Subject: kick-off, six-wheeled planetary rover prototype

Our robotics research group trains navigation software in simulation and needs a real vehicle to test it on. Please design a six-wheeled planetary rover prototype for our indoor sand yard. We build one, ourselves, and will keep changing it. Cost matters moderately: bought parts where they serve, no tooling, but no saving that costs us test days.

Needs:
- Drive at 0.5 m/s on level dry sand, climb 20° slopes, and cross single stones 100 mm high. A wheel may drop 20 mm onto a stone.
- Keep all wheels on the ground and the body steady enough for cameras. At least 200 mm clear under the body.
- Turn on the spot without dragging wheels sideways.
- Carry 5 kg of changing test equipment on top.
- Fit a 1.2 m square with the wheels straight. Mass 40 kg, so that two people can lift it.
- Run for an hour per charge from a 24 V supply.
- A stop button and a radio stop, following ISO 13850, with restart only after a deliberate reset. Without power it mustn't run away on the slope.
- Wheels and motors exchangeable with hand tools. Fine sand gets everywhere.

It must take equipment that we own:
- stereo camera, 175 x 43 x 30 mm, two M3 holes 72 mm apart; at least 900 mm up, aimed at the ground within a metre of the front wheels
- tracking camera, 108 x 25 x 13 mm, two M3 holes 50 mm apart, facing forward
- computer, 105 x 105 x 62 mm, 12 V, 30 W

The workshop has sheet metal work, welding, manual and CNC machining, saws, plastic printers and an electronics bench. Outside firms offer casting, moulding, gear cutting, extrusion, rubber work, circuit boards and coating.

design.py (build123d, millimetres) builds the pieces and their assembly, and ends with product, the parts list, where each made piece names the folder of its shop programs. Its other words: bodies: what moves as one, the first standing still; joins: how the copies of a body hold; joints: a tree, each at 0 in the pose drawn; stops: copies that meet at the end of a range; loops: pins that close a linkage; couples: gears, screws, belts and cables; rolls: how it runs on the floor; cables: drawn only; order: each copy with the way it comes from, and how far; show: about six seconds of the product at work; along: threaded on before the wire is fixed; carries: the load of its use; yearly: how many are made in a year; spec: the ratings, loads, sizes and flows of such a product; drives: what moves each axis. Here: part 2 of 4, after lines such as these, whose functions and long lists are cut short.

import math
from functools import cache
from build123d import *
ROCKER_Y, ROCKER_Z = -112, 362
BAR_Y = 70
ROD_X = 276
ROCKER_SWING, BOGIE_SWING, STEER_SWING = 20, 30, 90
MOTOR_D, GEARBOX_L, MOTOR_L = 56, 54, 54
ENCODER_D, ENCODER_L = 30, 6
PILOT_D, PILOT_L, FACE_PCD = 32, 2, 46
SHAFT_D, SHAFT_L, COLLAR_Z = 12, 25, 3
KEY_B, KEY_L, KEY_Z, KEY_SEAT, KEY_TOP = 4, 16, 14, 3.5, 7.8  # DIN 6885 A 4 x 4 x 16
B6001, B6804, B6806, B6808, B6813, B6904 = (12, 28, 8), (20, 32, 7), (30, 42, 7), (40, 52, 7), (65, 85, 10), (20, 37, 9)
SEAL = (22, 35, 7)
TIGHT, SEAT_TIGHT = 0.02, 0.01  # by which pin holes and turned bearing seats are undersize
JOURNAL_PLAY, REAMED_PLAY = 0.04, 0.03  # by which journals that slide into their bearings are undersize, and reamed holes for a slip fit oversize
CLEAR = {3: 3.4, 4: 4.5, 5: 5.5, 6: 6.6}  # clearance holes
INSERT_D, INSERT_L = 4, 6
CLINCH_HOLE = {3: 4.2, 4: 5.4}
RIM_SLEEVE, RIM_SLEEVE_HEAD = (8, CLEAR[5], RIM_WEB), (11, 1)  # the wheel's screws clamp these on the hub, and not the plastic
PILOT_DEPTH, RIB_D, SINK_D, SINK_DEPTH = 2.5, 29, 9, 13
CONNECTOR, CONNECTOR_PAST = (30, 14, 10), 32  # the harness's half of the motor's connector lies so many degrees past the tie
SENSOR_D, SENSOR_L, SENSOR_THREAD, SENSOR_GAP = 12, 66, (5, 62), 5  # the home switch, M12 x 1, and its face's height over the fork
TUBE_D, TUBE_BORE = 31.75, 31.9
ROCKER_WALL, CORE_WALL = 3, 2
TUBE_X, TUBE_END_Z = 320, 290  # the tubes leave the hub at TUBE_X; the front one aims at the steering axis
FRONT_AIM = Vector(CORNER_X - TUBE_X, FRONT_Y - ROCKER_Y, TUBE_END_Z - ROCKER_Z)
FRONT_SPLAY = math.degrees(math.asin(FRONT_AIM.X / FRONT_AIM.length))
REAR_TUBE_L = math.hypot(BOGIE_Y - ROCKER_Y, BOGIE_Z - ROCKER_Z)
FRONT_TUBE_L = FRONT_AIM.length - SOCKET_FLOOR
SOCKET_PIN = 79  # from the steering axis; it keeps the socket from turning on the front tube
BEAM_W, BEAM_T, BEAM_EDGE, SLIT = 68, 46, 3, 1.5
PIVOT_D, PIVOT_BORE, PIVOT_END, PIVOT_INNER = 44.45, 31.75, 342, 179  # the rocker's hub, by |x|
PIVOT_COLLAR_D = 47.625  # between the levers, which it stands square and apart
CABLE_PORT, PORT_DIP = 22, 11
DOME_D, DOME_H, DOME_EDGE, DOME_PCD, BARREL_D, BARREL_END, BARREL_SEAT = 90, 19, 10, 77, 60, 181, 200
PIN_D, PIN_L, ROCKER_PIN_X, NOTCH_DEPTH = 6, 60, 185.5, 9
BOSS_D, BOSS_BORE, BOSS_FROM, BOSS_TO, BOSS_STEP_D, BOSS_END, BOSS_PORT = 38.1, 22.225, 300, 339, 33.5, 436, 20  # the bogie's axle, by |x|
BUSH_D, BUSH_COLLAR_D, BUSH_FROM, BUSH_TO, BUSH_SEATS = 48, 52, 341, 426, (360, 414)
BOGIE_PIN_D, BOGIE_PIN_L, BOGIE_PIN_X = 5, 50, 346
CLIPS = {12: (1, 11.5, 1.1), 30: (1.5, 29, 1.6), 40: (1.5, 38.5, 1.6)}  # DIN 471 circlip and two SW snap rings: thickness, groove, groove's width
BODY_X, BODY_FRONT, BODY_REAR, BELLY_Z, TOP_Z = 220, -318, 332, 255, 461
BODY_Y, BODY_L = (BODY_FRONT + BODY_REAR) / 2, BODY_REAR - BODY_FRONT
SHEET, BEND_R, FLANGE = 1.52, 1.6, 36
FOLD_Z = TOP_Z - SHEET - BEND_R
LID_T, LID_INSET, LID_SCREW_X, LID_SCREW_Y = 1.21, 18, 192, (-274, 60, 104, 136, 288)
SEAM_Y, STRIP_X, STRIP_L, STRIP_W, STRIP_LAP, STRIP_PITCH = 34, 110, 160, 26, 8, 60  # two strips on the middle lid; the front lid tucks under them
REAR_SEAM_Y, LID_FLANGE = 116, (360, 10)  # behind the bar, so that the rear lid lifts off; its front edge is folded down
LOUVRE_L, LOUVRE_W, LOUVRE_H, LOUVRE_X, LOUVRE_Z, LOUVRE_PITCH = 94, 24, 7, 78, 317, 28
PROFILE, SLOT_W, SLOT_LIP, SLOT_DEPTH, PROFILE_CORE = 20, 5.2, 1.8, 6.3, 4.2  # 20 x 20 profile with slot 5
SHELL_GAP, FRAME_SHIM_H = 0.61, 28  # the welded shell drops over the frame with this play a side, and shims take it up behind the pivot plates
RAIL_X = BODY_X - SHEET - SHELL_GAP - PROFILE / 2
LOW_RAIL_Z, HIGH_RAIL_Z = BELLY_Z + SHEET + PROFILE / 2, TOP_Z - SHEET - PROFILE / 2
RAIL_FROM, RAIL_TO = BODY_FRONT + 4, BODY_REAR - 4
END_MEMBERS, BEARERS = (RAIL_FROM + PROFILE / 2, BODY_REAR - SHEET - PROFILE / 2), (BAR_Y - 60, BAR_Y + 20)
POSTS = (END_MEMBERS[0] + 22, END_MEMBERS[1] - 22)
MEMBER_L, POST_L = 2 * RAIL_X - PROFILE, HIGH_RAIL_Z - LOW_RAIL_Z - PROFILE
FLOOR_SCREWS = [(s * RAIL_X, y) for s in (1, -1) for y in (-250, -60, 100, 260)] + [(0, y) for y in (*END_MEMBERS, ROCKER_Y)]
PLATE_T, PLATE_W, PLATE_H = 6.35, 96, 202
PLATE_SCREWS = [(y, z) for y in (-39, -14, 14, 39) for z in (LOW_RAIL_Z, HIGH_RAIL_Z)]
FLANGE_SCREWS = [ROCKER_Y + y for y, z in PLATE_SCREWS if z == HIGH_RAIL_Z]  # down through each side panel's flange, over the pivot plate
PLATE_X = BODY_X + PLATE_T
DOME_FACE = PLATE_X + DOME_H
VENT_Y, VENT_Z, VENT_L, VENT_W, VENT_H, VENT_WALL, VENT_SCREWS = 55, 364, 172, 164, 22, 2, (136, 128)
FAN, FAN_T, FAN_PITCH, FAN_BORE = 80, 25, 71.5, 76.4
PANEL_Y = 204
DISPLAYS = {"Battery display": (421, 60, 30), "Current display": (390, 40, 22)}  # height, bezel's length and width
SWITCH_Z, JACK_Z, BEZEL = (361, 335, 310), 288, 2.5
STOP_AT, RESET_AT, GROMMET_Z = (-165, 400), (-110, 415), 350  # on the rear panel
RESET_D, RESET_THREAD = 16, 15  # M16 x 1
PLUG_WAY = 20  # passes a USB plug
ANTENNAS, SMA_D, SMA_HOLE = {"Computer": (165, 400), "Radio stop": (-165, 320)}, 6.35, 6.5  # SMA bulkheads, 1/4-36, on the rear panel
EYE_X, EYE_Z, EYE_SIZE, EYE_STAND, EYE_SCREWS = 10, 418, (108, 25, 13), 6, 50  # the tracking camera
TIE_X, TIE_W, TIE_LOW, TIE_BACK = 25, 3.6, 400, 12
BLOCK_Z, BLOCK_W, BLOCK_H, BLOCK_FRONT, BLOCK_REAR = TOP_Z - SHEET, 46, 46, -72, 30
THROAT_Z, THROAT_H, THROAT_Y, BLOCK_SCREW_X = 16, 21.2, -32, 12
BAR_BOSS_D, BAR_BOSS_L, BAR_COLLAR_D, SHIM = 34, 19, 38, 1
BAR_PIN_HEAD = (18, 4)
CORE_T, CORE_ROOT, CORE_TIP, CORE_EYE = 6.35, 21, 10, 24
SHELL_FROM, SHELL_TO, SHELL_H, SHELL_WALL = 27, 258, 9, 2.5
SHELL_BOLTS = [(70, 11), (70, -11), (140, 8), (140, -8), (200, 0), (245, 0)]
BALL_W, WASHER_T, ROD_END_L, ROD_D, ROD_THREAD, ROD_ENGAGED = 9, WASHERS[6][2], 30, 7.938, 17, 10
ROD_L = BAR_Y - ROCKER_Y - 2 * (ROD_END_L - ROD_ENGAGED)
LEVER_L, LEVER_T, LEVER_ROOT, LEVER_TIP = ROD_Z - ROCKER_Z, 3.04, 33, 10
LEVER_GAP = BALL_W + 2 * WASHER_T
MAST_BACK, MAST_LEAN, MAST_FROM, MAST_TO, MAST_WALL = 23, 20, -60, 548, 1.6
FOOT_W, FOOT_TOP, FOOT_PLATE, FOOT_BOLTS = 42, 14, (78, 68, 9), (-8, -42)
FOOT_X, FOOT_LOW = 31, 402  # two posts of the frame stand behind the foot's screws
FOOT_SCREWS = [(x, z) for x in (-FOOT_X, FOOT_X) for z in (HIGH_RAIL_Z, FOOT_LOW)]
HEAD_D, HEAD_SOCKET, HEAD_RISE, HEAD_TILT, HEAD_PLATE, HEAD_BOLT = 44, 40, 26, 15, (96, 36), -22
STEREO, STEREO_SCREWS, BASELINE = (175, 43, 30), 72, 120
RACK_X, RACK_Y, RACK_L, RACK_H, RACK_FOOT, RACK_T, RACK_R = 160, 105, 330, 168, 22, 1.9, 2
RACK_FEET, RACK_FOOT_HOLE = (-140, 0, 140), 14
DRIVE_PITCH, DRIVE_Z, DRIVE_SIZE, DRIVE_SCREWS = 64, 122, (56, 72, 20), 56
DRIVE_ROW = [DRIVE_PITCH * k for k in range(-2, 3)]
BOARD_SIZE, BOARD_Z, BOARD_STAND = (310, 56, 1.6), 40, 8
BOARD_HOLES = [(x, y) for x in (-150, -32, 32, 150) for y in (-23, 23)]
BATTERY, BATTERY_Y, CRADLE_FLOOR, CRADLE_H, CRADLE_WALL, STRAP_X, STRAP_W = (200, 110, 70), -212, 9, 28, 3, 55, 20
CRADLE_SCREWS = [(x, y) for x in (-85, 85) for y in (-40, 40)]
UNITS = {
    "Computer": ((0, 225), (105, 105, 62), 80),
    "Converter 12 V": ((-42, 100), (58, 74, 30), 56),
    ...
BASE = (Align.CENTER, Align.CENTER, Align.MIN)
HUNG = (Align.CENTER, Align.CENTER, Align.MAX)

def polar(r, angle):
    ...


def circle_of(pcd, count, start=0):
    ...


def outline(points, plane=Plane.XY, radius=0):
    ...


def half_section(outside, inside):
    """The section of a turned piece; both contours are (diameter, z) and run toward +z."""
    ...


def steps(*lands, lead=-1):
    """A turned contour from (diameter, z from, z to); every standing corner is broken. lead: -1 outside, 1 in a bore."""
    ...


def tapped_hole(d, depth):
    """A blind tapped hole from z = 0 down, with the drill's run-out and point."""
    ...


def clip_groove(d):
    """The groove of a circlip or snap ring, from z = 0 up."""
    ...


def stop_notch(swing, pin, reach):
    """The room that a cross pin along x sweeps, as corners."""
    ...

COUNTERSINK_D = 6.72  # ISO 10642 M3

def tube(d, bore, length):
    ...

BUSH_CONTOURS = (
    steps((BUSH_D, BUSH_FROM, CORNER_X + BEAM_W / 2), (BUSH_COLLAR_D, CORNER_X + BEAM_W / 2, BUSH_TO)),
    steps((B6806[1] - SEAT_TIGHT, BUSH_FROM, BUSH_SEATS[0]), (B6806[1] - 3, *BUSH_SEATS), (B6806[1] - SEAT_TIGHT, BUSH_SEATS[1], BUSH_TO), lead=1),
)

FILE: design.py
def make_bogie_sleeve():
    with BuildPart() as sleeve:
        revolve(half_section(*BUSH_CONTOURS), Axis.Z)
        extrude(outline(stop_notch(BOGIE_SWING, BOGIE_PIN_D, BUSH_D), Plane.XY.offset(BUSH_FROM)), NOTCH_DEPTH, dir=(0, 0, 1), mode=Mode.SUBTRACT)
    return sleeve.part


# ================================================================ rocker
BOSS_SHOULDER, BOSS_CLIP = BUSH_SEATS[0] - B6806[2], BUSH_SEATS[1] + B6806[2]
BOSS_CONTOURS = (
    steps((BOSS_D, BOSS_FROM, BOSS_TO), (BOSS_STEP_D, BOSS_TO, BOSS_SHOULDER), (B6806[0] - JOURNAL_PLAY, BOSS_SHOULDER, BOSS_END)),
    steps((BOSS_BORE, BOSS_FROM, BOSS_END), lead=1),
)


def make_bogie_axle():
    """+x points up the rear tube."""
    with BuildPart() as axle:
        revolve(half_section(*BOSS_CONTOURS), Axis.Z)
        with Locations((0, 0, BOSS_CLIP)):
            add(clip_groove(B6806[0]), mode=Mode.SUBTRACT)
        with Locations(Location((0, 0, TUBE_X), (0, 90, 0))):
            Cylinder(BOSS_PORT / 2, BOSS_D, align=BASE, mode=Mode.SUBTRACT)
        with Locations(Location((0, 0, BOGIE_PIN_X), (0, 90, 0))):
            Cylinder((BOGIE_PIN_D - TIGHT) / 2, BOSS_D, mode=Mode.SUBTRACT)
    return axle.part


PIVOT_SHOULDER, PIVOT_CLIP = DOME_FACE - 1, BARREL_SEAT - B6808[2] - CLIPS[40][2]
PIVOT_COLLAR = (ROD_X - LEVER_GAP / 2, ROD_X + LEVER_GAP / 2)
PIVOT_CONTOURS = (
    steps((B6808[0] - JOURNAL_PLAY, PIVOT_INNER, PIVOT_SHOULDER), (PIVOT_D, PIVOT_SHOULDER, PIVOT_COLLAR[0]), (PIVOT_COLLAR_D, *PIVOT_COLLAR), (PIVOT_D, PIVOT_COLLAR[1], PIVOT_END)),
    steps((PIVOT_BORE, PIVOT_INNER, PIVOT_END), lead=1),
)
PORTS = (90 + PORT_DIP, -90 - PORT_DIP)


def make_rocker_hub():
    """+x points up."""
    with BuildPart() as hub:
        revolve(half_section(*PIVOT_CONTOURS), Axis.Z)
        with Locations((0, 0, PIVOT_CLIP)):
            add(clip_groove(B6808[0]), mode=Mode.SUBTRACT)
        with Locations(*[Plane((0, 0, TUBE_X), z_dir=(*polar(1, a), 0)) for a in PORTS]):
            Cylinder(CABLE_PORT / 2, PIVOT_D, align=BASE, mode=Mode.SUBTRACT)
        with Locations(Location((0, 0, ROCKER_PIN_X), (90, 0, 0))):
            Cylinder((PIN_D + REAMED_PLAY) / 2, PIVOT_D, mode=Mode.SUBTRACT)
    return hub.part


SADDLE_PLAY = 0.05
HUB_SADDLE = math.sqrt(PIVOT_D**2 - TUBE_D**2) / 2 + 2  # the saddles' points are cut back, so that no feather edge is left
BOSS_SADDLE = math.sqrt(BOSS_D**2 - TUBE_D**2) / 2 + 2


def make_front_tube():
    """Along +x from the hub's axis, which lies in the xz plane."""
    with BuildPart() as part:
        with Locations(Location((HUB_SADDLE - 3, 0, 0), (0, 90, 0))):
            add(tube(TUBE_D, TUBE_D - 2 * ROCKER_WALL, FRONT_TUBE_L - HUB_SADDLE + 3))
        with Locations(Rot(0, FRONT_SPLAY, 0)):
            Cylinder(PIVOT_D / 2 + SADDLE_PLAY, 2 * TUBE_D, mode=Mode.SUBTRACT)
        with Locations(Location((FRONT_AIM.length - SOCKET_PIN, 0, 0), (90, 0, 0))):
            Cylinder((PIN_D + REAMED_PLAY) / 2, 2 * TUBE_D, mode=Mode.SUBTRACT)
    return part.part


def make_rear_tube():
    with BuildPart() as part:
        with Locations(Location((HUB_SADDLE, 0, 0), (0, 90, 0))):
            add(tube(TUBE_D, TUBE_D - 2 * ROCKER_WALL, REAR_TUBE_L - HUB_SADDLE - BOSS_SADDLE))
        Cylinder(PIVOT_D / 2 + SADDLE_PLAY, 2 * TUBE_D, mode=Mode.SUBTRACT)
        with Locations((REAR_TUBE_L, 0, 0)):
            Cylinder(BOSS_D / 2 + SADDLE_PLAY, 2 * TUBE_D, mode=Mode.SUBTRACT)
    return part.part


def make_rocker_lever():
    lean = math.degrees(math.acos((LEVER_ROOT - LEVER_TIP) / LEVER_L))
    (ax, ay), (bx, by) = polar(LEVER_ROOT, lean), polar(LEVER_TIP, lean)
    with BuildPart() as lever:
        with BuildSketch():
            with BuildLine():
                ThreePointArc((ax, ay), (-LEVER_ROOT, 0), (ax, -ay))
                Line((ax, -ay), (LEVER_L + bx, -by))
                ThreePointArc((LEVER_L + bx, -by), (LEVER_L + LEVER_TIP, 0), (LEVER_L + bx, by))
                Line((LEVER_L + bx, by), (ax, ay))
            make_face()
            Circle(PIVOT_D / 2 + 0.15, mode=Mode.SUBTRACT)
            with Locations((LEVER_L, 0), (LEVER_L - 32, 0), (LEVER_L - 68, 0)):
                Circle(CLEAR[6] / 2, mode=Mode.SUBTRACT)
        extrude(amount=LEVER_T)
    return lever.part


DOME_SEAT, DOME_THREAD = PIVOT_SHOULDER - B6808[2], 9.5
DOME_BORE = steps((B6808[1] - SEAT_TIGHT, BARREL_END, BARREL_SEAT), (B6808[1] - 3, BARREL_SEAT, DOME_SEAT), (B6808[1] - SEAT_TIGHT, DOME_SEAT, DOME_FACE), lead=1)
DOME_OUTSIDE = [*steps((BARREL_D, BARREL_END, PLATE_X), (DOME_D, PLATE_X, DOME_FACE))[:-2], (DOME_D, DOME_FACE)]


def make_rocker_housing():
    with BuildPart() as housing:
        revolve(half_section(DOME_OUTSIDE, DOME_BORE), Axis.Z)
        fillet(housing.edges().filter_by(GeomType.CIRCLE).group_by(Axis.Z)[-1].sort_by(SortBy.RADIUS)[-1], DOME_EDGE)
        with Locations(*[Location((x, y, PLATE_X), (180, 0, 0)) for x, y in circle_of(DOME_PCD, 6, 30)]):
            add(tapped_hole(5, DOME_THREAD), mode=Mode.SUBTRACT)
        extrude(outline(stop_notch(ROCKER_SWING, PIN_D, BARREL_D), Plane.XY.offset(BARREL_END)), NOTCH_DEPTH, dir=(0, 0, 1), mode=Mode.SUBTRACT)
    return housing.part


# ================================================================ differential
def core_half(x):
    return CORE_ROOT + (CORE_TIP - CORE_ROOT) * (x - SHELL_FROM) / (ROD_X - SHELL_FROM)


def make_bar_core():
    with BuildPart() as core:
        with BuildSketch() as flat:
            with BuildLine():
                for s in (1, -1):
                    Line((s * ROD_X, CORE_TIP), (0, core_half(0)))
                    Line((s * ROD_X, -CORE_TIP), (0, -core_half(0)))
                    ThreePointArc((s * ROD_X, CORE_TIP), (s * (ROD_X + CORE_TIP), 0), (s * ROD_X, -CORE_TIP))
            make_face()
            Circle(CORE_EYE)
            Circle(BAR_BOSS_D / 2, mode=Mode.SUBTRACT)
            with Locations((ROD_X, 0), (-ROD_X, 0)):
                Circle(CLEAR[6] / 2, mode=Mode.SUBTRACT)
            with Locations(*[(s * x, y) for x, y in SHELL_BOLTS for s in (1, -1)]):
                Circle(CLEAR[3] / 2, mode=Mode.SUBTRACT)
        extrude(amount=CORE_T)
    return core.part


def make_bar_shell():
    """z = 0 is the bar's middle plane."""
    def plan(grow):
        return outline([(x, s * (core_half(x) + grow)) for x, s in ((SHELL_FROM, -1), (SHELL_TO, -1), (SHELL_TO, 1), (SHELL_FROM, 1))], Plane.XY.offset(0.15))

    with BuildPart() as shell:
        extrude(plan(SHELL_WALL + 0.3), SHELL_H - 0.15)
        fillet(shell.edges().group_by(Axis.Z)[-1].sort_by(SortBy.LENGTH)[-2:], 5)
        extrude(plan(0.3), CORE_T / 2 - 0.15, mode=Mode.SUBTRACT)
        with Locations(*SHELL_BOLTS):
            Cylinder(CLEAR[3] / 2, SHELL_H, align=BASE, mode=Mode.SUBTRACT)
    return shell.part


BAR_PRESS = 0.04
BAR_BOSS_CONTOURS = (
    steps((BAR_BOSS_D + BAR_PRESS, 0, (BAR_BOSS_L + CORE_T) / 2), (BAR_COLLAR_D, (BAR_BOSS_L + CORE_T) / 2, BAR_BOSS_L)),
    steps((B6001[1] - SEAT_TIGHT, 0, B6001[2]), (B6001[1] - 3, B6001[2], BAR_BOSS_L - B6001[2]), (B6001[1] - SEAT_TIGHT, BAR_BOSS_L - B6001[2], BAR_BOSS_L), lead=1),
)


def make_bar_boss():
    with BuildPart() as boss:
        revolve(half_section(*BAR_BOSS_CONTOURS), Axis.Z)
    return boss.part


BAR_PIN_END, BAR_PIN_CLIP = -4, -CLIPS[12][2] - 0.1
BAR_PIN_CONTOUR = steps((B6001[0] - JOURNAL_PLAY, BAR_PIN_END, BLOCK_H - BAR_PIN_HEAD[1]), (BAR_PIN_HEAD[0], BLOCK_H - BAR_PIN_HEAD[1], BLOCK_H - 1))


def make_bar_pin():
    """z = 0 is the block's underside."""
    with BuildPart() as pin:
        revolve(half_section(BAR_PIN_CONTOUR, [(0, BAR_PIN_END), (0, BLOCK_H - 1)]), Axis.Z)
        with Locations((0, 0, BAR_PIN_CLIP)):
            add(clip_groove(B6001[0]), mode=Mode.SUBTRACT)
    return pin.part


BLOCK_SCREWS = [(s * BLOCK_SCREW_X, y - BAR_Y) for y in BEARERS for s in (1, -1)]
BLOCK_THREAD, BLOCK_SINK = 13, 19


def block_plan(grow=0):
    with BuildSketch() as plan:
        with Locations((0, BLOCK_FRONT - grow)):
            Rectangle(BLOCK_W + 2 * grow, BLOCK_REAR - BLOCK_FRONT + 2 * grow, align=(Align.CENTER, Align.MIN))
        fillet(plan.vertices().group_by(Axis.Y)[-1], 14 + grow)
        fillet(plan.vertices().group_by(Axis.Y)[0], 6 + grow)
    return plan.sketch


def make_pivot_block():
    with BuildPart() as block:
        extrude(block_plan(), BLOCK_H)
        chamfer(block.edges().group_by(Axis.Z)[-1], 1)
        with BuildSketch(Plane.YZ) as throat:
            with Locations((THROAT_Y, THROAT_Z)):
                Rectangle(2 * BLOCK_W, THROAT_H, align=(Align.MIN, Align.MIN))
            fillet(throat.vertices(), 7)
        extrude(amount=BLOCK_W, both=True, mode=Mode.SUBTRACT)
        with Locations((0, 0, BLOCK_H)):
            CounterBoreHole(B6001[0] / 2, BLOCK_SINK / 2, BAR_PIN_HEAD[1])
        with Locations(*[Location((x, y, 0), (180, 0, 0)) for x, y in BLOCK_SCREWS[:2]]):
            add(tapped_hole(5, BLOCK_THREAD), mode=Mode.SUBTRACT)
        with Locations(*BLOCK_SCREWS[2:]):
            Cylinder(5 / 2, THROAT_Z, align=BASE, mode=Mode.SUBTRACT)  # M5
    return block.part


ROD_RELIEF = (4.6, 2)
ROD_CONTOUR = steps((6, 0, ROD_THREAD), (ROD_D, ROD_THREAD, ROD_L - ROD_THREAD), (6, ROD_L - ROD_THREAD, ROD_L))


def make_rod():
    """M6 right-handed at z = 0, left-handed at the other end."""
    with BuildPart() as rod:
        revolve(half_section(ROD_CONTOUR, [(0, 0), (0, ROD_L)]), Axis.Z)
        with Locations((0, 0, ROD_THREAD - ROD_RELIEF[1]), (0, 0, ROD_L - ROD_THREAD)):
            add(tube(ROD_D, ROD_RELIEF[0], ROD_RELIEF[1]), mode=Mode.SUBTRACT)
    return rod.part


# ================================================================ frame
def profile_outline():
    h, w, floor = PROFILE / 2, SLOT_W / 2, PROFILE / 2 - SLOT_DEPTH
    half = [(h, 1.5 - h), (h, -w), (h - SLOT_LIP, -w), (h - SLOT_LIP, -5.9), (floor + 3.3, -5.9), (floor, -w)]
    side = [*half, *[(x, -y) for x, y in half[::-1]]]
    return [(round(x * c - y * s, 2), round(x * s + y * c, 2)) for c, s in ((1, 0), (0, 1), (-1, 0), (0, -1)) for x, y in side]


def profile(length):
    with BuildPart() as bar:
        with BuildSketch():
            add(outline(profile_outline()))
            Circle(PROFILE_CORE / 2, mode=Mode.SUBTRACT)
        extrude(amount=length)
    return bar.part


END_THREAD = 14


def tapped_profile(length):
    with BuildPart() as bar:
        add(profile(length))
        with Locations((0, 0, 0), (0, 0, length - END_THREAD)):
            Cylinder(5 / 2, END_THREAD, align=BASE, mode=Mode.SUBTRACT)  # M5
    return bar.part


RAIL_L = RAIL_TO - RAIL_FROM
# screw holes as the place along the rail and the way that they face; sunk from both sides, so that one rail serves all four corners
RAIL_HOLES = [(y - RAIL_FROM, (s, 0, 0)) for y in (*END_MEMBERS, ROCKER_Y, *BEARERS) for s in (1, -1)] + [(y - RAIL_FROM, (0, s, 0)) for y in POSTS for s in (1, -1)]
BLOCK_HOLES, MAST_POST_HOLES = ([(MEMBER_L / 2 + s * x, (-1, 0, 0)) for s in (1, -1)] for x in (BLOCK_SCREW_X, FOOT_X))


def sunk_holes(holes):
    return [Plane(Vector(way) * PROFILE / 2 + Vector(0, 0, z), z_dir=way) for z, way in holes]


def make_rail():
    with BuildPart() as rail:
        add(profile(RAIL_L))
        with Locations(*sunk_holes(RAIL_HOLES)):
            CounterBoreHole(CLEAR[5] / 2, SINK_D / 2, SLOT_DEPTH, PROFILE)
    return rail.part


def make_cross_member():
    return tapped_profile(MEMBER_L)


def make_post():
    return tapped_profile(POST_L)


def bearer(screw_holes):
    with BuildPart() as member:
        add(tapped_profile(MEMBER_L))
        with Locations(*sunk_holes(screw_holes)):
            CounterBoreHole(CLEAR[5] / 2, SINK_D / 2, SLOT_DEPTH, PROFILE)
    return member.part


def make_block_bearer():
    return bearer(BLOCK_HOLES)


def make_mast_bearer():
    return bearer(MAST_POST_HOLES)


# ================================================================ sheet: the web lies below y = 0 on z = 0, and its flange folds up to +z
def folded(web, flange, t=SHEET, r=BEND_R):
    span = flange.bounding_box()
    with BuildPart() as sheet:
        extrude(web, t, dir=(0, 0, 1))
        with BuildSketch(Plane.YZ.offset(span.min.X)):
            with Locations((0, t + r)):
                Circle(t + r)
                Circle(r, mode=Mode.SUBTRACT)
                Rectangle(t + r, t + r, align=(Align.MIN, Align.MAX), mode=Mode.INTERSECT)
        extrude(amount=span.size.X)
        extrude(Plane.XZ.offset(-r - t).shift_origin((0, r + t, r + t)) * flange, t, dir=(0, -1, 0))
    return sheet.part


def holes(places, d):
    """Round holes, to be taken from a flat."""
    with BuildSketch() as sketch:
        with Locations(*places):
            Circle(d / 2)
    return sketch.sketch


def louvre(l, w, h):
    """A hood on z = 0 that stands h high at its mouth, y = -w / 2."""
    with BuildPart() as hood:
        extrude(outline([(-w / 2, 0), (w / 2, 0), (-w / 2, h)], Plane.YZ), l / 2, both=True)
        extrude(outline([(-l / 2, 0), (l / 2, 0), (l / 2 - h, h), (h - l / 2, h)], Plane.XZ), w, both=True, mode=Mode.INTERSECT)
    return hood.part


WEB_H, FLANGE_FLAT = FOLD_Z - BELLY_Z, FLANGE - SHEET - BEND_R
TIE_SLOT = (TIE_W + 1.4, 2.5)


def louvre_places(rows):
    return [(s * LOUVRE_X, LOUVRE_Z + LOUVRE_PITCH * k - FOLD_Z) for s in (-1, 1) for k in range(rows)]


# end panels: louvre rows, round holes as (x, y, d), tie slots in the web and in the flange; the front panel's +x points to the rover's right
# The tracking camera's lead enters by a hole behind the camera
FRONT_PANEL = (4, [*[(-EYE_X + s * EYE_SCREWS / 2, EYE_Z - FOLD_Z, CLEAR[3]) for s in (-1, 1)], (-EYE_X, EYE_Z - FOLD_Z, PLUG_WAY)], [(s * TIE_X, TIE_LOW - FOLD_Z) for s in (-1, 1)], [(s * TIE_X, TIE_BACK - SHEET - BEND_R) for s in (-1, 1)])
REAR_PANEL = (3, [*[(x, z - FOLD_Z, CLEAR[4]) for x, z in FOOT_SCREWS], (STOP_AT[0], STOP_AT[1] - FOLD_Z, 22.3), (RESET_AT[0], RESET_AT[1] - FOLD_Z, RESET_D + 0.2), (0, GROMMET_Z - FOLD_Z, PLUG_WAY), *[(x, z - FOLD_Z, SMA_HOLE) for x, z in ANTENNAS.values()]], [], [])


def end_panel(rows, round_holes, web_slots, flange_slots):
    with BuildSketch() as web:
        Rectangle(2 * BODY_X, WEB_H, align=(Align.CENTER, Align.MAX))
        for x, y, d in round_holes:
            add(holes([(x, y)], d), mode=Mode.SUBTRACT)
        for slot in web_slots:
            with Locations(slot):
                Rectangle(*TIE_SLOT, mode=Mode.SUBTRACT)
    with BuildSketch() as flange:
        Rectangle(2 * BODY_X, FLANGE_FLAT, align=(Align.CENTER, Align.MIN))
        for slot in flange_slots:
            with Locations(slot):
                Rectangle(*TIE_SLOT, mode=Mode.SUBTRACT)
    hood = louvre(LOUVRE_L, LOUVRE_W, LOUVRE_H)
    with BuildPart() as panel:
        add(folded(web.sketch, flange.sketch))
        for z, mode in ((0, Mode.ADD), (SHEET, Mode.SUBTRACT)):
            with Locations(*[Location((x, y, z), (0, 180, 0)) for x, y in louvre_places(rows)]):
                add(hood, mode=mode)
    return panel.part


def make_front_panel():
    return end_panel(*FRONT_PANEL)


def make_rear_panel():
    return end_panel(*REAR_PANEL)


def grid(size, centre=(0, 0)):
    return [(centre[0] + a * size[0] / 2, centre[1] + b * size[1] / 2) for a in (-1, 1) for b in (-1, 1)]


DOME_SCREWS = [(ROCKER_Y + y, ROCKER_Z + z) for y, z in circle_of(DOME_PCD, 6, 30)]
SIDE_FOLD = BODY_L - 2 * (FLANGE + 0.3)


def side_flats(side):
    """Web and flange of a side panel. Its +x points forward on the left and back on the right."""
    def flat(places):
        return [(side * (BODY_Y - y), z - FOLD_Z) for y, z in places]

    end, fold, ear = BODY_L / 2 - SHEET, SIDE_FOLD / 2, BEND_R - 0.1
    half = [(end, -WEB_H), (end, ear - 1.2), (end - 1.2, ear), (fold + 1.6, ear), (fold + 1.6, -1.2), (fold, -1.2), (fold, 0)]
    with BuildSketch() as web:
        add(outline([*half, *[(-x, y) for x, y in half[::-1]]]))
        add(holes(flat([(ROCKER_Y, ROCKER_Z)]), BARREL_D + 2), mode=Mode.SUBTRACT)
        add(holes(flat(DOME_SCREWS), CLEAR[5]), mode=Mode.SUBTRACT)
        add(holes(flat([(ROCKER_Y + y, z) for y, z in PLATE_SCREWS]), 5), mode=Mode.SUBTRACT)
        add(holes(flat([(VENT_Y, VENT_Z)]), FAN_BORE), mode=Mode.SUBTRACT)
        add(holes(flat(grid((FAN_PITCH, FAN_PITCH), (VENT_Y, VENT_Z))), CLEAR[4]), mode=Mode.SUBTRACT)
        add(holes(flat(grid(VENT_SCREWS, (VENT_Y, VENT_Z))), CLEAR[3]), mode=Mode.SUBTRACT)
        if side < 0:
            for z, l, w in DISPLAYS.values():
                with Locations(*flat([(PANEL_Y, z)])):
                    Rectangle(l - 2 * BEZEL + 0.4, w - 2 * BEZEL + 0.4, mode=Mode.SUBTRACT)
            add(holes(flat([(PANEL_Y, z) for z in SWITCH_Z]), 6.2), mode=Mode.SUBTRACT)
            add(holes(flat([(PANEL_Y, JACK_Z)]), 8.2), mode=Mode.SUBTRACT)
    with BuildSketch() as flange:
        Rectangle(SIDE_FOLD, FLANGE_FLAT, align=(Align.CENTER, Align.MIN))
        add(holes([(side * (BODY_Y - y), BODY_X - LID_SCREW_X - SHEET - BEND_R) for y in LID_SCREW_Y], CLINCH_HOLE[4]), mode=Mode.SUBTRACT)
        add(holes([(side * (BODY_Y - y), BODY_X - RAIL_X - SHEET - BEND_R) for y in FLANGE_SCREWS], 5), mode=Mode.SUBTRACT)
    return web.sketch, flange.sketch


def make_side_panel_left():
    return folded(*side_flats(1))


def make_side_panel_right():
    return folded(*side_flats(-1))


def unit_screws(name):
    (x, y), _, pitch = UNITS[name]
    return [(x, y - pitch / 2), (x, y + pitch / 2)]


RACK_SCREWS = [(s * (RACK_X - RACK_FOOT_HOLE), RACK_Y + y) for s in (1, -1) for y in RACK_FEET]


def make_floor_tray():
    with BuildPart() as tray:
        with BuildSketch():
            with Locations((0, BODY_Y)):
                RectangleRounded(2 * (BODY_X - SHEET) - 1, BODY_L - 2 * SHEET - 1, 2)
            add(holes([*FLOOR_SCREWS, *RACK_SCREWS, *[p for name in UNITS for p in unit_screws(name)]], CLEAR[4]), mode=Mode.SUBTRACT)
            add(holes([(x, BATTERY_Y + y) for x, y in CRADLE_SCREWS], CLEAR[3]), mode=Mode.SUBTRACT)
        extrude(amount=SHEET)
    return tray.part


STRIP_HOLES = [(STRIP_PITCH * k, (STRIP_W - STRIP_LAP) / 2) for k in (-1, 0, 1)]
STRIP_SCREWS = [(s * STRIP_X + x, SEAM_Y + y) for s in (1, -1) for x, y in STRIP_HOLES]


def make_lid_strip():
    """y = 0 lies over the seam."""
    with BuildPart() as strip:
        with BuildSketch():
            with Locations((0, STRIP_W / 2 - STRIP_LAP)):
                RectangleRounded(STRIP_L, STRIP_W, 3)
            add(holes(STRIP_HOLES, CLEAR[3]), mode=Mode.SUBTRACT)
        extrude(amount=LID_T)
    return strip.part


def lid(start, end, strip_screws=()):
    """A flat lid from y = start to end, with a notch for the pivot block."""
    with BuildPart() as part:
        with BuildSketch() as flat:
            with Locations((0, start)):
                Rectangle(2 * (BODY_X - LID_INSET), end - start, align=(Align.CENTER, Align.MIN))
            with Locations((0, BAR_Y + (BLOCK_FRONT + BLOCK_REAR) / 2)):
                RectangleRounded(BLOCK_W + 3, BLOCK_REAR - BLOCK_FRONT + 3, 7, mode=Mode.SUBTRACT)
            fillet([v for v in flat.vertices() if abs(v.X) > BLOCK_W], 3)
            add(holes([(s * LID_SCREW_X, y) for s in (1, -1) for y in LID_SCREW_Y if start < y < end], CLEAR[4]), mode=Mode.SUBTRACT)
            if strip_screws:
                add(holes(strip_screws, CLINCH_HOLE[3]), mode=Mode.SUBTRACT)
        extrude(amount=LID_T)
    return part.part


def make_front_lid():
    return lid(BODY_FRONT + LID_INSET, SEAM_Y - 0.5)


def make_middle_lid():
    return lid(SEAM_Y + 0.5, REAR_SEAM_Y - 0.5, STRIP_SCREWS)


REAR_LID_Y = REAR_SEAM_Y + 0.5 + LID_T + BEND_R  # where its bend begins


def rear_lid_flats():
    """Web and flange; +y points forward and +z down."""
    with BuildSketch() as web:
        Rectangle(2 * (BODY_X - LID_INSET), BODY_REAR - LID_INSET - REAR_LID_Y, align=(Align.CENTER, Align.MAX))
        fillet(web.vertices(), 3)
        add(holes([(s * LID_SCREW_X, REAR_LID_Y - y) for s in (1, -1) for y in LID_SCREW_Y if y > REAR_SEAM_Y], CLEAR[4]), mode=Mode.SUBTRACT)
    with BuildSketch() as flange:
        Rectangle(*LID_FLANGE, align=(Align.CENTER, Align.MIN))
        fillet(flange.vertices().group_by(Axis.Y)[-1], 3)
    return web.sketch, flange.sketch


def make_rear_lid():
    return folded(*rear_lid_flats(), LID_T)


def make_frame_shim():
    """y = 0 runs through a row of the pivot plate's screws; toward +y the shim stands past the rail, as a grip."""
    with BuildPart() as shim:
        with BuildSketch():
            with Locations((0, 2 - PROFILE / 2)):
                RectangleRounded(PLATE_W, FRAME_SHIM_H, 3, align=(Align.CENTER, Align.MIN))
            add(holes([(y, 0) for y, z in PLATE_SCREWS if z == LOW_RAIL_Z], 5), mode=Mode.SUBTRACT)
        extrude(amount=SHELL_GAP)
    return shim.part


def make_pivot_plate():
    """The origin lies on the rocker's axis, +y points up."""
    with BuildPart() as plate:
        with BuildSketch():
            with Locations((0, (BELLY_Z + TOP_Z) / 2 - ROCKER_Z)):
                RectangleRounded(PLATE_W, PLATE_H, 3)
            Circle(BARREL_D / 2 + 0.15, mode=Mode.SUBTRACT)
            add(holes(circle_of(DOME_PCD, 6, 30), CLEAR[5]), mode=Mode.SUBTRACT)
            add(holes([(y, z - ROCKER_Z) for y, z in PLATE_SCREWS], CLEAR[4]), mode=Mode.SUBTRACT)
        extrude(amount=PLATE_T)
    return plate.part


RACK_FOLD = RACK_T + RACK_R


def rack_flats():
    # the rack's +y points down, and heights count from the tray
    with BuildSketch() as web:
        Rectangle(RACK_L, RACK_H - RACK_FOLD, align=(Align.CENTER, Align.MAX))
        fillet(web.vertices().group_by(Axis.Y)[0], 6)
        add(holes([(x, RACK_FOLD - DRIVE_Z + s * DRIVE_SCREWS / 2) for x in DRIVE_ROW for s in (1, -1)], CLEAR[3]), mode=Mode.SUBTRACT)
        add(holes([(x, RACK_FOLD - BOARD_Z - y) for x, y in BOARD_HOLES], CLINCH_HOLE[3]), mode=Mode.SUBTRACT)
        with Locations(*[(x, RACK_FOLD - BOARD_Z) for x in (-91, 91)]):
            RectangleRounded(96, 44, 8, mode=Mode.SUBTRACT)  # air to the fan
    with BuildSketch() as foot:
        Rectangle(RACK_L, RACK_FOOT - RACK_FOLD, align=(Align.CENTER, Align.MIN))
        add(holes([(x, RACK_FOOT_HOLE - RACK_FOLD) for x in RACK_FEET], CLINCH_HOLE[4]), mode=Mode.SUBTRACT)
    return web.sketch, foot.sketch


def make_controller_rack():
    return folded(*rack_flats(), RACK_T, RACK_R)


def make_fuse_board():
    with BuildPart() as board:
        with BuildSketch():
            Rectangle(*BOARD_SIZE[:2])
            add(holes(BOARD_HOLES, 3.2), mode=Mode.SUBTRACT)
        extrude(amount=BOARD_SIZE[2])
    return board.part


# ================================================================ printed fittings of the body
def make_vent_cover():
    """z = 0 lies on the side panel, +y points up."""
    hood = louvre(88, 24, 6)

    def dome(wall):
        with BuildPart() as solid:
            with BuildSketch():
                RectangleRounded(VENT_L - 2 * wall, VENT_W - 2 * wall, 22 - wall)
            extrude(amount=VENT_H - wall)
            fillet(solid.edges().group_by(Axis.Z)[-1], 18 - wall)
        return solid.part

    with BuildPart() as cover:
        add(dome(0))
        add(dome(VENT_WALL), mode=Mode.SUBTRACT)
        with Locations(*grid(VENT_SCREWS)):
            Cylinder(4.5, VENT_H - VENT_WALL + 0.5, align=BASE)
            Cylinder(INSERT_D / 2, INSERT_L + 2, align=BASE, mode=Mode.SUBTRACT)
        for z, mode in ((VENT_H, Mode.ADD), (VENT_H - VENT_WALL, Mode.SUBTRACT)):
            with Locations(*[(0, LOUVRE_PITCH * (k - 1.5), z) for k in range(4)]):
                add(hood, mode=mode)
    return cover.part


def make_camera_bracket():
    """Two feet under a hood, which stand the tracking camera clear of the louvres and of its lead's grommet. +y points up."""
    with BuildPart() as bracket:
        top = EYE_SIZE[1] / 2
        extrude(outline([(-4.5, 0), (top + 2, 0), (top + 2, EYE_STAND + 5), (top + 0.2, EYE_STAND + 5), (top + 0.2, EYE_STAND), (-4.5, EYE_STAND)], Plane.YZ), EYE_SCREWS / 2 + 5, both=True)
        Box(EYE_SCREWS - 10, 2 * (top + 0.2), EYE_STAND, align=BASE, mode=Mode.SUBTRACT)
        with Locations((-EYE_SCREWS / 2, 0), (EYE_SCREWS / 2, 0)):
            Cylinder(CLEAR[3] / 2, EYE_STAND, align=BASE, mode=Mode.SUBTRACT)
    return bracket.part

def make_battery_cradle():
    with BuildPart() as cradle:
        with BuildSketch():
            RectangleRounded(BATTERY[0] + 2 * CRADLE_WALL + 1, BATTERY[1] + 2 * CRADLE_WALL + 1, 6)
        extrude(amount=CRADLE_H)
        with BuildSketch(Plane.XY.offset(CRADLE_FLOOR)):
            RectangleRounded(BATTERY[0] + 1, BATTERY[1] + 1, 3)
        extrude(amount=CRADLE_H, mode=Mode.SUBTRACT)
        with BuildSketch():
            RectangleRounded(2 * STRAP_X - STRAP_W - 16, BATTERY[1] - 24, 8)
        extrude(amount=CRADLE_FLOOR, mode=Mode.SUBTRACT)
        with Locations((STRAP_X, 0), (-STRAP_X, 0)):
            Box(STRAP_W + 2, 2 * BATTERY[1], 2, align=BASE, mode=Mode.SUBTRACT)  # the straps pass under it
        with Locations(*CRADLE_SCREWS):
            Cylinder(INSERT_D / 2, INSERT_L + 1, align=BASE, mode=Mode.SUBTRACT)
    return cradle.part


# ================================================================ mast
MAST_IN_FOOT = Location((0, MAST_BACK, 0), (MAST_LEAN, 0, 0))  # the foot's origin is the middle of the body's top rear edge
CAMERA_SEAT = Location((0, -3, HEAD_RISE), (HEAD_TILT, 0, 0))  # the head's origin is the tube's top end
MAST_L = MAST_TO - MAST_FROM
MAST_HOLES = [s - MAST_FROM for s in (*FOOT_BOLTS, MAST_TO + HEAD_BOLT)]


def make_mast_tube():
    with BuildPart() as mast:
        add(tube(TUBE_D, TUBE_D - 2 * MAST_WALL, MAST_L))
        with Locations(*[Location((0, 0, z), (0, 90, 0)) for z in MAST_HOLES]):
            Cylinder(CLEAR[5] / 2, 2 * TUBE_D, mode=Mode.SUBTRACT)
    return mast.part


def make_mast_foot():
    width, height, thick = FOOT_PLATE
    with BuildPart() as socket:
        with BuildSketch(Plane.XY.offset(MAST_FROM - 6)) as plan:
            with Locations((0, FOOT_W / 2 + 1)):
                Rectangle(FOOT_W, 2 * FOOT_W, align=(Align.CENTER, Align.MAX))
            fillet(plan.vertices().group_by(Axis.Y)[-1], 14)
        extrude(amount=FOOT_TOP - MAST_FROM + 6)
    with BuildPart() as foot:
        with Locations(MAST_IN_FOOT):
            add(socket.part)
        with Locations((0, 0, -height - 1)):
            Box(width, 4 * FOOT_W, 2 * height, align=(Align.CENTER, Align.MIN, Align.MIN), mode=Mode.INTERSECT)
        with BuildSketch(Plane.XZ):
            with Locations((0, -height / 2 - 1)):
                RectangleRounded(width, height, 6)
            add(holes([(x, z - TOP_Z) for x, z in FOOT_SCREWS], CLEAR[4]), mode=Mode.SUBTRACT)
        extrude(amount=-thick)
        with Locations(MAST_IN_FOOT):
            with Locations((0, 0, MAST_FROM)):
                Cylinder(TUBE_BORE / 2 + 0.05, 2 * height, align=BASE, mode=Mode.SUBTRACT)
                Cylinder(PLUG_WAY / 2, height, mode=Mode.SUBTRACT)  # the camera's lead
            with Locations(*[Location((0, 0, z), (0, 90, 0)) for z in FOOT_BOLTS]):
                Cylinder(CLEAR[5] / 2, FOOT_W, mode=Mode.SUBTRACT)
    return foot.part


HEAD_WING, HEAD_PORT_Z = 5, 8


def make_mast_head():
    with BuildPart() as head:
        with BuildSketch(Plane.XY.offset(-12)):
            Circle(HEAD_D / 2)
        with BuildSketch(Plane(CAMERA_SEAT).offset(-HEAD_WING - 9)):
            Ellipse(HEAD_D / 2 + 6, HEAD_D / 2 - 1)
        with BuildSketch(Plane(CAMERA_SEAT).offset(-HEAD_WING)):
            Ellipse(HEAD_PLATE[0] / 2 - 1, HEAD_PLATE[1] / 2 - 1)
        loft(ruled=True)
        with BuildSketch(Plane(CAMERA_SEAT)):
            RectangleRounded(*HEAD_PLATE, 8)
        extrude(amount=-HEAD_WING)
        with Locations((0, 0, -HEAD_SOCKET)):
            Cylinder(HEAD_D / 2, HEAD_SOCKET - 12, align=BASE)
            Cylinder(TUBE_BORE / 2 + 0.05, HEAD_SOCKET, align=BASE, mode=Mode.SUBTRACT)
        Cylinder(11, PLUG_WAY - 3, align=BASE, mode=Mode.SUBTRACT)
        with Locations(Location((0, 0, HEAD_PORT_Z), (-90, 0, 0))):
            Cylinder(PLUG_WAY / 2, HEAD_D, align=BASE, mode=Mode.SUBTRACT)  # the camera's lead
        with Locations(*[Location((s * FOOT_W / 2, 0, HEAD_BOLT), (0, s * 90, 0)) for s in (1, -1)]):
            Cylinder(7, 5, align=BASE, mode=Mode.SUBTRACT)
            Cylinder(CLEAR[5] / 2, FOOT_W / 2, align=HUNG, mode=Mode.SUBTRACT)
        with Locations(*[CAMERA_SEAT * Pos(s * STEREO_SCREWS / 2, 0, -HEAD_WING) for s in (1, -1)]):
            Cylinder(CLEAR[3] / 2, HEAD_WING, align=BASE, mode=Mode.SUBTRACT)
            Cylinder(3.3, 12, align=HUNG, mode=Mode.SUBTRACT)
    return head.part


# ================================================================ bought: fasteners
# heads as diameter, height, hexagon socket
CAP_HEAD = {3: (5.5, 3, 2.5), 4: (7, 4, 3), 5: (8.5, 5, 4), 6: (10, 6, 5)}
BUTTON_HEAD = {3: (5.7, 1.65, 2), 4: (7.6, 2.2, 2.5), 5: (9.5, 2.75, 3)}
LOCK_NUT = {3: (5.5, 2.4, 4), 4: (7, 3.2, 5), 5: (8, 4.7, 6.2), 6: (10, 5.2, 7)}  # across flats, hexagon, over the collar
CLINCH_BODY = {3: (6.3, 1.5), 4: (7.9, 2)}


def screw(d, length, head, key, top):
    """head: the head's contour as (radius, z), from the shank up."""
    with BuildPart() as part:
        revolve(outline([(0, -length), (0.4 * d, -length), (d / 2, 0.1 * d - length), *head, (0, top)], Plane.XZ), Axis.Z)
        with BuildSketch(Plane.XY.offset(top)):
            RegularPolygon(key / 2, 6, major_radius=False)
        extrude(amount=-0.45 * key, mode=Mode.SUBTRACT)
    return part.part


def make_cap_screw(d, length):
    across, high, key = CAP_HEAD[d]
    return screw(d, length, [(d / 2, 0), (across / 2, 0), (across / 2, high - 0.4), (across / 2 - 0.4, high)], key, high)


def make_button_screw(d, length):
    across, high, key = BUTTON_HEAD[d]
    return screw(d, length, [(d / 2, 0), (across / 2, 0), (across / 2, 0.25 * high), (0.42 * across, 0.65 * high), (0.27 * across, high)], key, high)


def make_countersunk_screw(d, length):
    return screw(d, length, [(d / 2, (d - COUNTERSINK_D) / 2), (COUNTERSINK_D / 2, 0)], 2, 0)


def make_nut(d, flats, high):
    with BuildPart() as nut:
        with BuildSketch():
            RegularPolygon(flats / 2, 6, major_radius=False)
            Circle(d / 2, mode=Mode.SUBTRACT)
        extrude(amount=high)
    return nut.part


def make_lock_nut(d):
    flats, hexagon, high = LOCK_NUT[d]
    with BuildPart() as nut:
        add(make_nut(d, flats, hexagon))
        revolve(half_section([(0.94 * flats, hexagon), (0.8 * flats, high)], [(d, hexagon), (d, high)]), Axis.Z)
    return nut.part


def make_clinch_nut(d):
    across, high = CLINCH_BODY[d]
    with BuildPart() as nut:
        revolve(half_section([(CLINCH_HOLE[d], -0.9), (CLINCH_HOLE[d], 0), (across, 0), (across, high)], [(d, -0.9), (d, high)]), Axis.Z)
    return nut.part


def make_insert(d, length):
    with BuildPart() as insert:
        Cylinder((d + 1) / 2, length, align=HUNG)
        Cylinder(d / 2, length, align=HUNG, mode=Mode.SUBTRACT)
    return insert.part


def make_rim_sleeve():
    """z = 0 is the underside of its head."""
    (d, bore, length), (head, high) = RIM_SLEEVE, RIM_SLEEVE_HEAD
    with BuildPart() as sleeve:
        revolve(half_section([(d - 0.6, -length), (d, 0.6 - length), (d, 0), (head, 0), (head, high)], [(bore, -length), (bore, high)]), Axis.Z)
    return sleeve.part


def make_dowel(d, length):
    with BuildPart() as dowel:
        Cylinder(d / 2, length, align=BASE)
        chamfer(dowel.edges().filter_by(GeomType.CIRCLE), 0.4)
    return dowel.part


def make_slot_nut():
    """z = 0 bears under the slot's lips; its long end points to +x."""
    half = [(2.4, 0.8), (2.4, 0), (4, 0), (4, -2.4), (2.7, -3.7)]
    with BuildPart() as nut:
        extrude(outline([*half, *[(-y, z) for y, z in half[::-1]]], Plane.YZ.offset(-4)), 11.5, dir=(1, 0, 0))
        with Locations((5.9, 0, -3.5)):
            Sphere(1)  # the sprung ball
        Cylinder(4 / 2, 10, mode=Mode.SUBTRACT)
    return nut.part


CLIP_RING = (1.8, 3.3, 3.4, 3.3, 1.7)  # back, lug's height and width, gap, plier hole
SNAP_RING_W, SNAP_RING_GAP = 2.3, 3


def make_circlip(d):
    thick, floor, _ = CLIPS[d]
    back, lug, wide, gap, hole = CLIP_RING
    r, across = floor / 2, (gap + wide) / 2
    with BuildPart() as ring:
        with BuildSketch():
            with Locations((0, 0.2 * back)):
                Circle(r + 0.8 * back)
            with Locations((0, -0.6 * r)):
                Rectangle(gap + 2 * wide, r + lug, align=(Align.CENTER, Align.MAX))
            Circle(r + lug, mode=Mode.INTERSECT)
            Circle(r, mode=Mode.SUBTRACT)
            Rectangle(gap, r + 2 * lug, align=(Align.CENTER, Align.MAX), mode=Mode.SUBTRACT)
            add(holes([(s * across, -math.sqrt((r + lug - hole) ** 2 - across**2)) for s in (1, -1)], hole), mode=Mode.SUBTRACT)
        extrude(amount=thick)
    return ring.part


def make_snap_ring(d):
    """It has no lugs, so it passes down the bearing's seat and bears on the inner ring alone."""
    thick, floor, _ = CLIPS[d]
    with BuildPart() as ring:
        with BuildSketch():
            Circle(floor / 2 + SNAP_RING_W)
            Circle(floor / 2, mode=Mode.SUBTRACT)
            Rectangle(SNAP_RING_GAP, d, align=(Align.CENTER, Align.MAX), mode=Mode.SUBTRACT)
        extrude(amount=thick)
    return ring.part


def make_key():
    with BuildPart() as key:
        with BuildSketch():
            SlotOverall(KEY_L, KEY_B)
        extrude(amount=KEY_B)
    return key.part


# ================================================================ bought: bearings, seals and rod ends
def race(bearing):
    return bearing[0] + 0.32 * (bearing[1] - bearing[0])


def ball_track(bearing, play=0):
    bore, d, width = bearing
    with BuildPart() as track:
        with Locations((0, 0, width / 2)):
            Torus((d + bore) / 4, 0.14 * (d - bore) + play)
    return track.part


def make_inner_ring(bearing):
    with BuildPart() as ring:
        add(tube(race(bearing), bearing[0], bearing[2]))
        add(ball_track(bearing, 0.05), mode=Mode.SUBTRACT)
    return ring.part


def make_outer_ring(bearing):
    bore, d, width = bearing
    lip, rim = race(bearing) + 0.1, d + bore - race(bearing)
    with BuildPart() as ring:
        revolve(half_section([(d - 0.6, 0), (d, 0.3), (d, width - 0.3), (d - 0.6, width)], [(rim, 0), (rim, 0.3), (lip, 0.3), (lip, width - 0.3), (rim, width - 0.3), (rim, width)]), Axis.Z)
        add(ball_track(bearing))
    return ring.part


def make_shaft_seal():
    """z = 0 is the closed face."""
    r, h, w = SEAL[0] / 2, (SEAL[1] - SEAL[0]) / 2, SEAL[2]
    case = [(0.93, 0), (1, 0.1), (1, 0.9), (0.93, 1), (0.76, 1), (0.72, 0.28)]
    lip = [(0.3, 0.28), (0.3, 0.56), (0.41, 0.66), (0.3, 0.95), (0.23, 0.95), (0, 0.72), (0.2, 0.28), (0.22, 0)]
    with BuildPart() as seal:
        revolve(outline([*[(r + a * h, b * w) for a, b in case], *[(r + a * w, b * w) for a, b in lip]], Plane.XZ), Axis.Z)
    return seal.part


BALL_D, ROD_END_EYE = 12.7, (18, 6.75)


def make_rod_end():
    """The ball's bore runs along y, and the shank points to -z."""
    with BuildPart() as body:
        Cylinder(ROD_END_EYE[0] / 2, ROD_END_EYE[1], rotation=(90, 0, 0))
        fillet(body.edges().filter_by(GeomType.CIRCLE), 1)
        with Locations((0, 0, -ROD_END_L)):
            Cylinder(5, ROD_END_L - 7.7, align=BASE)
            add(make_nut(6, 11, 5))
            Cylinder(6 / 2, 12, align=BASE, mode=Mode.SUBTRACT)  # M6
        Sphere(BALL_D / 2 + 0.03, mode=Mode.SUBTRACT)
    return body.part


def make_rod_end_ball():
    with BuildPart() as ball:
        Sphere(BALL_D / 2)
        Box(BALL_D, BALL_W, BALL_D, mode=Mode.INTERSECT)
        Cylinder(6 / 2, BALL_W, rotation=(90, 0, 0), mode=Mode.SUBTRACT)
    return ball.part


# ================================================================ bought: geared motor
FACE_THREAD, SHAFT_THREAD, JOURNAL_D, ROTOR_D, SUN_D = 10, 12.5, 15, 30, 8
GEAR_ROOM, ROTOR_ROOM = (4 - GEARBOX_L, -14), (8 - GEARBOX_L - MOTOR_L, -GEARBOX_L - 8)
MOTOR_BACK = -GEARBOX_L - MOTOR_L


def turned(outside, inside):
    with BuildPart() as part:
        revolve(half_section([(d, z) for d, *span in outside for z in span], [(d, z) for d, *span in inside for z in span]), Axis.Z)
    return part.part


def make_gearbox():
    with BuildPart() as gearbox:
        add(turned([(MOTOR_D, -GEARBOX_L, 0), (PILOT_D - 0.04, 0, PILOT_L)], [(SUN_D + 0.1, -GEARBOX_L, GEAR_ROOM[0]), (46, *GEAR_ROOM), (JOURNAL_D + 0.06, GEAR_ROOM[1], PILOT_L)]))
        with PolarLocations(FACE_PCD / 2, 4, 45):
            Cylinder(5 / 2, FACE_THREAD, align=HUNG, mode=Mode.SUBTRACT)  # M5
    return gearbox.part


def make_gearbox_output():
    """Planet carrier and shaft."""
    carrier, thread = (GEAR_ROOM[0] + 0.2, GEAR_ROOM[1] - 0.2), SHAFT_L - SHAFT_THREAD
    with BuildPart() as output:
        add(turned([(45, *carrier), (JOURNAL_D, carrier[1], COLLAR_Z), (SHAFT_D - 0.01, COLLAR_Z, SHAFT_L)], [(SUN_D + 0.4, carrier[0], carrier[0] + 10), (0, carrier[0] + 10, thread), (5, thread, SHAFT_L)]))
        with Locations(KEY_PLACE):
            add(make_key(), mode=Mode.SUBTRACT)
    return output.part


KEY_PLACE = Plane((KEY_SEAT, 0, KEY_Z), x_dir=(0, 0, 1), z_dir=(1, 0, 0)).location


def make_motor_stator():
    return turned([(MOTOR_D, MOTOR_BACK, -GEARBOX_L)], [(SUN_D + 0.06, MOTOR_BACK, ROTOR_ROOM[0]), (ROTOR_D + 1, *ROTOR_ROOM), (SUN_D + 0.06, ROTOR_ROOM[1], -GEARBOX_L)])


def make_motor_rotor():
    magnet, sun = (ROTOR_ROOM[0] + 0.2, ROTOR_ROOM[1] - 0.2), GEAR_ROOM[0] + 9.5
    return turned([(SUN_D, MOTOR_BACK + 0.5, magnet[0]), (ROTOR_D, *magnet), (SUN_D, magnet[1], sun)], [(0, MOTOR_BACK + 0.5, sun)])


def make_motor_encoder():
    with BuildPart() as encoder:
        with Locations((0, 0, MOTOR_BACK)):
            Cylinder(ENCODER_D / 2, ENCODER_L, align=HUNG)
    return encoder.part


# ================================================================ bought: home switch and motor connector
def make_home_switch():
    """z = 0 is its sensing face."""
    return turned([(10.4, 0, SENSOR_THREAD[0]), (SENSOR_D, *SENSOR_THREAD), (6, SENSOR_THREAD[1], SENSOR_L)], [(0, 0, SENSOR_L)])


def make_motor_connector():
    """Plug and socket, mated, on z = 0; the motor's own lead leaves toward +x."""
    l, w, h = CONNECTOR
    with BuildPart() as connector:
        Box(l, w, h - 1, align=BASE)
        with Locations((1, 0, 0)):
            Box(l / 2 - 1, w, h, align=(Align.MIN, Align.CENTER, Align.MIN))
        with Locations((0, 0, h - 1)):
            Box(12, 4, 2.5, align=BASE)  # latch
    return connector.part


# ================================================================ bought: fittings of the body
FAN_HUB = 35


def make_fan_frame():
    with BuildPart() as frame:
        with BuildSketch(Plane.XY, Plane.XY.offset(FAN_T - 4)):
            RectangleRounded(FAN, FAN, 3.5)
        extrude(amount=4)
        Cylinder(FAN / 2 - 0.2, FAN_T, align=BASE)
        Cylinder(FAN_BORE / 2, FAN_T, align=BASE, mode=Mode.SUBTRACT)
        Cylinder(FAN_HUB / 2, 3, align=BASE)
        Box(FAN_BORE + 1, 4, 3, align=BASE)
        Box(4, FAN_BORE + 1, 3, align=BASE)
        with GridLocations(FAN_PITCH, FAN_PITCH, 2, 2):
            Cylinder(4, FAN_T, align=BASE)  # closed corners
            Cylinder(4.3 / 2, FAN_T, align=BASE, mode=Mode.SUBTRACT)
    return frame.part


def make_fan_rotor():
    with BuildPart() as rotor:
        with Locations((0, 0, 3.4)):
            Cylinder(FAN_HUB / 2, FAN_T - 4, align=BASE)
        with Locations((0, 0, FAN_T / 2 + 1.4)):
            with PolarLocations(25, 7):
                Box(21, 22, 1.2, rotation=(50, 0, 0))
    return rotor.part


def make_display(name):
    """A panel meter: z = 0 lies on the panel, and a barb at each end snaps behind it."""
    _, l, w = DISPLAYS[name]
    end = l / 2 - BEZEL
    with BuildPart() as meter:
        Box(l, w, BEZEL, align=BASE)
        chamfer(meter.edges().group_by(Axis.Z)[-1], 0.8)
        Box(2 * end - 6, w - 2 * BEZEL, 18, align=HUNG)
        for s in (1, -1):
            extrude(outline([(s * x, z) for x, z in ((end - 1, 0), (end, 0), (end, -SHEET), (end + 0.7, -SHEET), (end - 0.2, -9), (end - 1, -9))], Plane.XZ), 4, both=True)
        with Locations((0, 0, BEZEL)):
            Box(l - 10, w - 9, 0.5, align=HUNG, mode=Mode.SUBTRACT)
        add(make_display_window(name), mode=Mode.SUBTRACT)
    return meter.part


def make_display_window(name):
    _, l, w = DISPLAYS[name]
    with BuildPart() as window:
        with Locations((0, 0, BEZEL - 0.5)):
            Box(l - 8, w - 7, 0.8, align=HUNG)
    return window.part


def make_toggle_switch():
    """z = 0 bears behind the panel."""
    with BuildPart() as switch:
        Box(13.2, 7.9, 9.7, align=HUNG)
        Cylinder(6 / 2, 9, align=BASE)  # M6 x 0.75
        with Locations(Location((0, 0, 7), (0, -6, 0))):
            Cone(1, 1.5, 12.5, align=BASE)
        with Locations((-4.7, 0, -9.7), (0, 0, -9.7)):
            Box(0.8, 2, 4.2, align=HUNG)
    return switch.part


def make_charge_socket():
    return turned([(6, -13, -8), (8, -8, 0), (10, 0, 2)], [(0, -13, -7), (5.6, -7, 2)])


def make_antenna():
    return turned([(3, -14, -9), (SMA_D, -9, 0), (9.5, 0, 10), (8, 10, 48)], [(0, -14, 48)])


def make_stop_body():
    return turned([(22, -13, 0), (29.5, 0, 11)], [(0, -13, 5), (18.3, 5, 11)])


def make_stop_head():
    with BuildPart() as head:
        add(turned([(18, 10, 20), (40, 20, 39)], [(0, 10, 39)]))
        fillet(head.edges().group_by(Axis.Z)[-1], 9)
    return head.part


def make_stop_contacts():
    with BuildPart() as contacts:
        with Locations((0, 0, -13)):
            Box(29.5, 29.5, 6, align=HUNG)
            with GridLocations(10, 0, 2, 1):
                Box(9.7, 38, 34, align=HUNG)
    return contacts.part


def make_reset_button():
    """Its head lies on z = 0."""
    with BuildPart() as button:
        add(turned([(RESET_D - 2, -26, -RESET_THREAD), (RESET_D, -RESET_THREAD, 0), (RESET_D + 2, 0, 2)], [(0, -26, 1), (12.6, 1, 2)]))
        chamfer(button.edges().group_by(Axis.Z)[-1].sort_by(SortBy.RADIUS)[-1], 0.8)
        Cylinder(12 / 2, 2.3, align=BASE)
        with Locations((-4, 0, -26), (4, 0, -26)):
            Box(0.5, 2.8, 7, align=HUNG)  # tabs
    return button.part


def make_grommet():
    return turned([(PLUG_WAY + 5, -SHEET - 2, -SHEET), (PLUG_WAY, -SHEET, 0), (PLUG_WAY + 5, 0, 2)], [(PLUG_WAY - 5, -SHEET - 2, 2)])


def make_tracking_camera():
    """z = 0 is its back, +y points up."""
    l, w, t = EYE_SIZE
    with BuildPart() as camera:
        with BuildSketch():
            RectangleRounded(l, w, 5)
        extrude(amount=t)
        with BuildSketch(Plane.XY.offset(t)):
            RectangleRounded(l - 4, w - 4, 3)
        extrude(amount=-1, mode=Mode.SUBTRACT)
        with Locations((-EYE_SCREWS / 2, 0), (EYE_SCREWS / 2, 0)):
            Cylinder(3 / 2, 6, align=BASE, mode=Mode.SUBTRACT)  # M3
    return camera.part


def make_tracking_camera_face():
    l, w, t = EYE_SIZE
    with BuildPart() as face:
        with BuildSketch(Plane.XY.offset(t)):
            RectangleRounded(l - 4, w - 4, 3)
        extrude(amount=-1)
        with Locations((-23, 0, t), (41, 0, t)):
            Cone(4, 6, 0.8, align=HUNG, mode=Mode.SUBTRACT)
    return face.part


def make_camera_plug():
    with BuildPart() as plug:
        with Locations((-EYE_SIZE[0] / 2, 0, EYE_SIZE[2] / 2)):
            Box(20, 15, 8, align=(Align.MAX, Align.CENTER, Align.CENTER))
        fillet(plug.edges().filter_by(Axis.X), 2.5)
    return plug.part


def make_stereo_camera():
    """It stands on z = 0 and looks toward -y."""
    l, deep, high = STEREO
    with BuildPart() as camera:
        with BuildSketch(Plane.XZ):
            with Locations((0, high / 2)):
                RectangleRounded(l, high, 9)
        extrude(amount=deep / 2, both=True)
        chamfer(camera.edges().group_by(Axis.Y)[-1], 4)
        with BuildSketch(Plane.XZ.offset(deep / 2)):
            with Locations((0, high / 2)):
                RectangleRounded(l - 5, high - 5, 7)
        extrude(amount=-1.5, mode=Mode.SUBTRACT)
        with Locations(*[Location((s * BASELINE / 2, 1.5 - deep / 2, high / 2), (90, 0, 0)) for s in (1, -1)]):
            Cone(6, 10, 3, align=HUNG, mode=Mode.SUBTRACT)
        with Locations((-STEREO_SCREWS / 2, 0), (STEREO_SCREWS / 2, 0)):
            Cylinder(3 / 2, 6.5, align=BASE, mode=Mode.SUBTRACT)  # M3
    return camera.part


def band(points, width, thick, head):
    """A strap drawn tight round the corners (y, z), with its head or buckle as (y, z, size)."""
    with BuildSketch(Plane.YZ) as ring:
        add(offset(outline(points), thick, mode=Mode.PRIVATE))
        add(outline(points), mode=Mode.SUBTRACT)
    with BuildPart() as part:
        extrude(ring.sketch, width / 2, both=True)
        with Locations((0, *head[:2])):
            Box(*head[2])
    return part.part


def make_camera_tie():
    """y counts from the front panel."""
    face, low, high, back = -EYE_STAND - EYE_SIZE[2], EYE_Z - EYE_SIZE[1] / 2, EYE_Z + EYE_SIZE[1] / 2, TIE_BACK - 0.6
    corners = [(face, low), (-0.5, TIE_LOW + 0.6), (2, TIE_LOW + 0.6), (back, TOP_Z - 16), (back, TOP_Z), (0.5, TOP_Z), (face, high)]
    return band(corners, TIE_W, 1.2, (back + 2.3, TOP_Z - 10, (6.2, 4.6, 6.4)))


def make_arm_tie():
    """Round a bogie's arm and the cables on its inner face, toward +y."""
    w, t, out = BEAM_W / 2, BEAM_T / 2, BEAM_W / 2 + 8.5
    return band([(-w, -t), (w, -t), (out, -15), (out, 17), (w, t), (-w, t)], TIE_W, 1.2, (20, -t - 3.4, (6.2, 6.4, 4.6)))
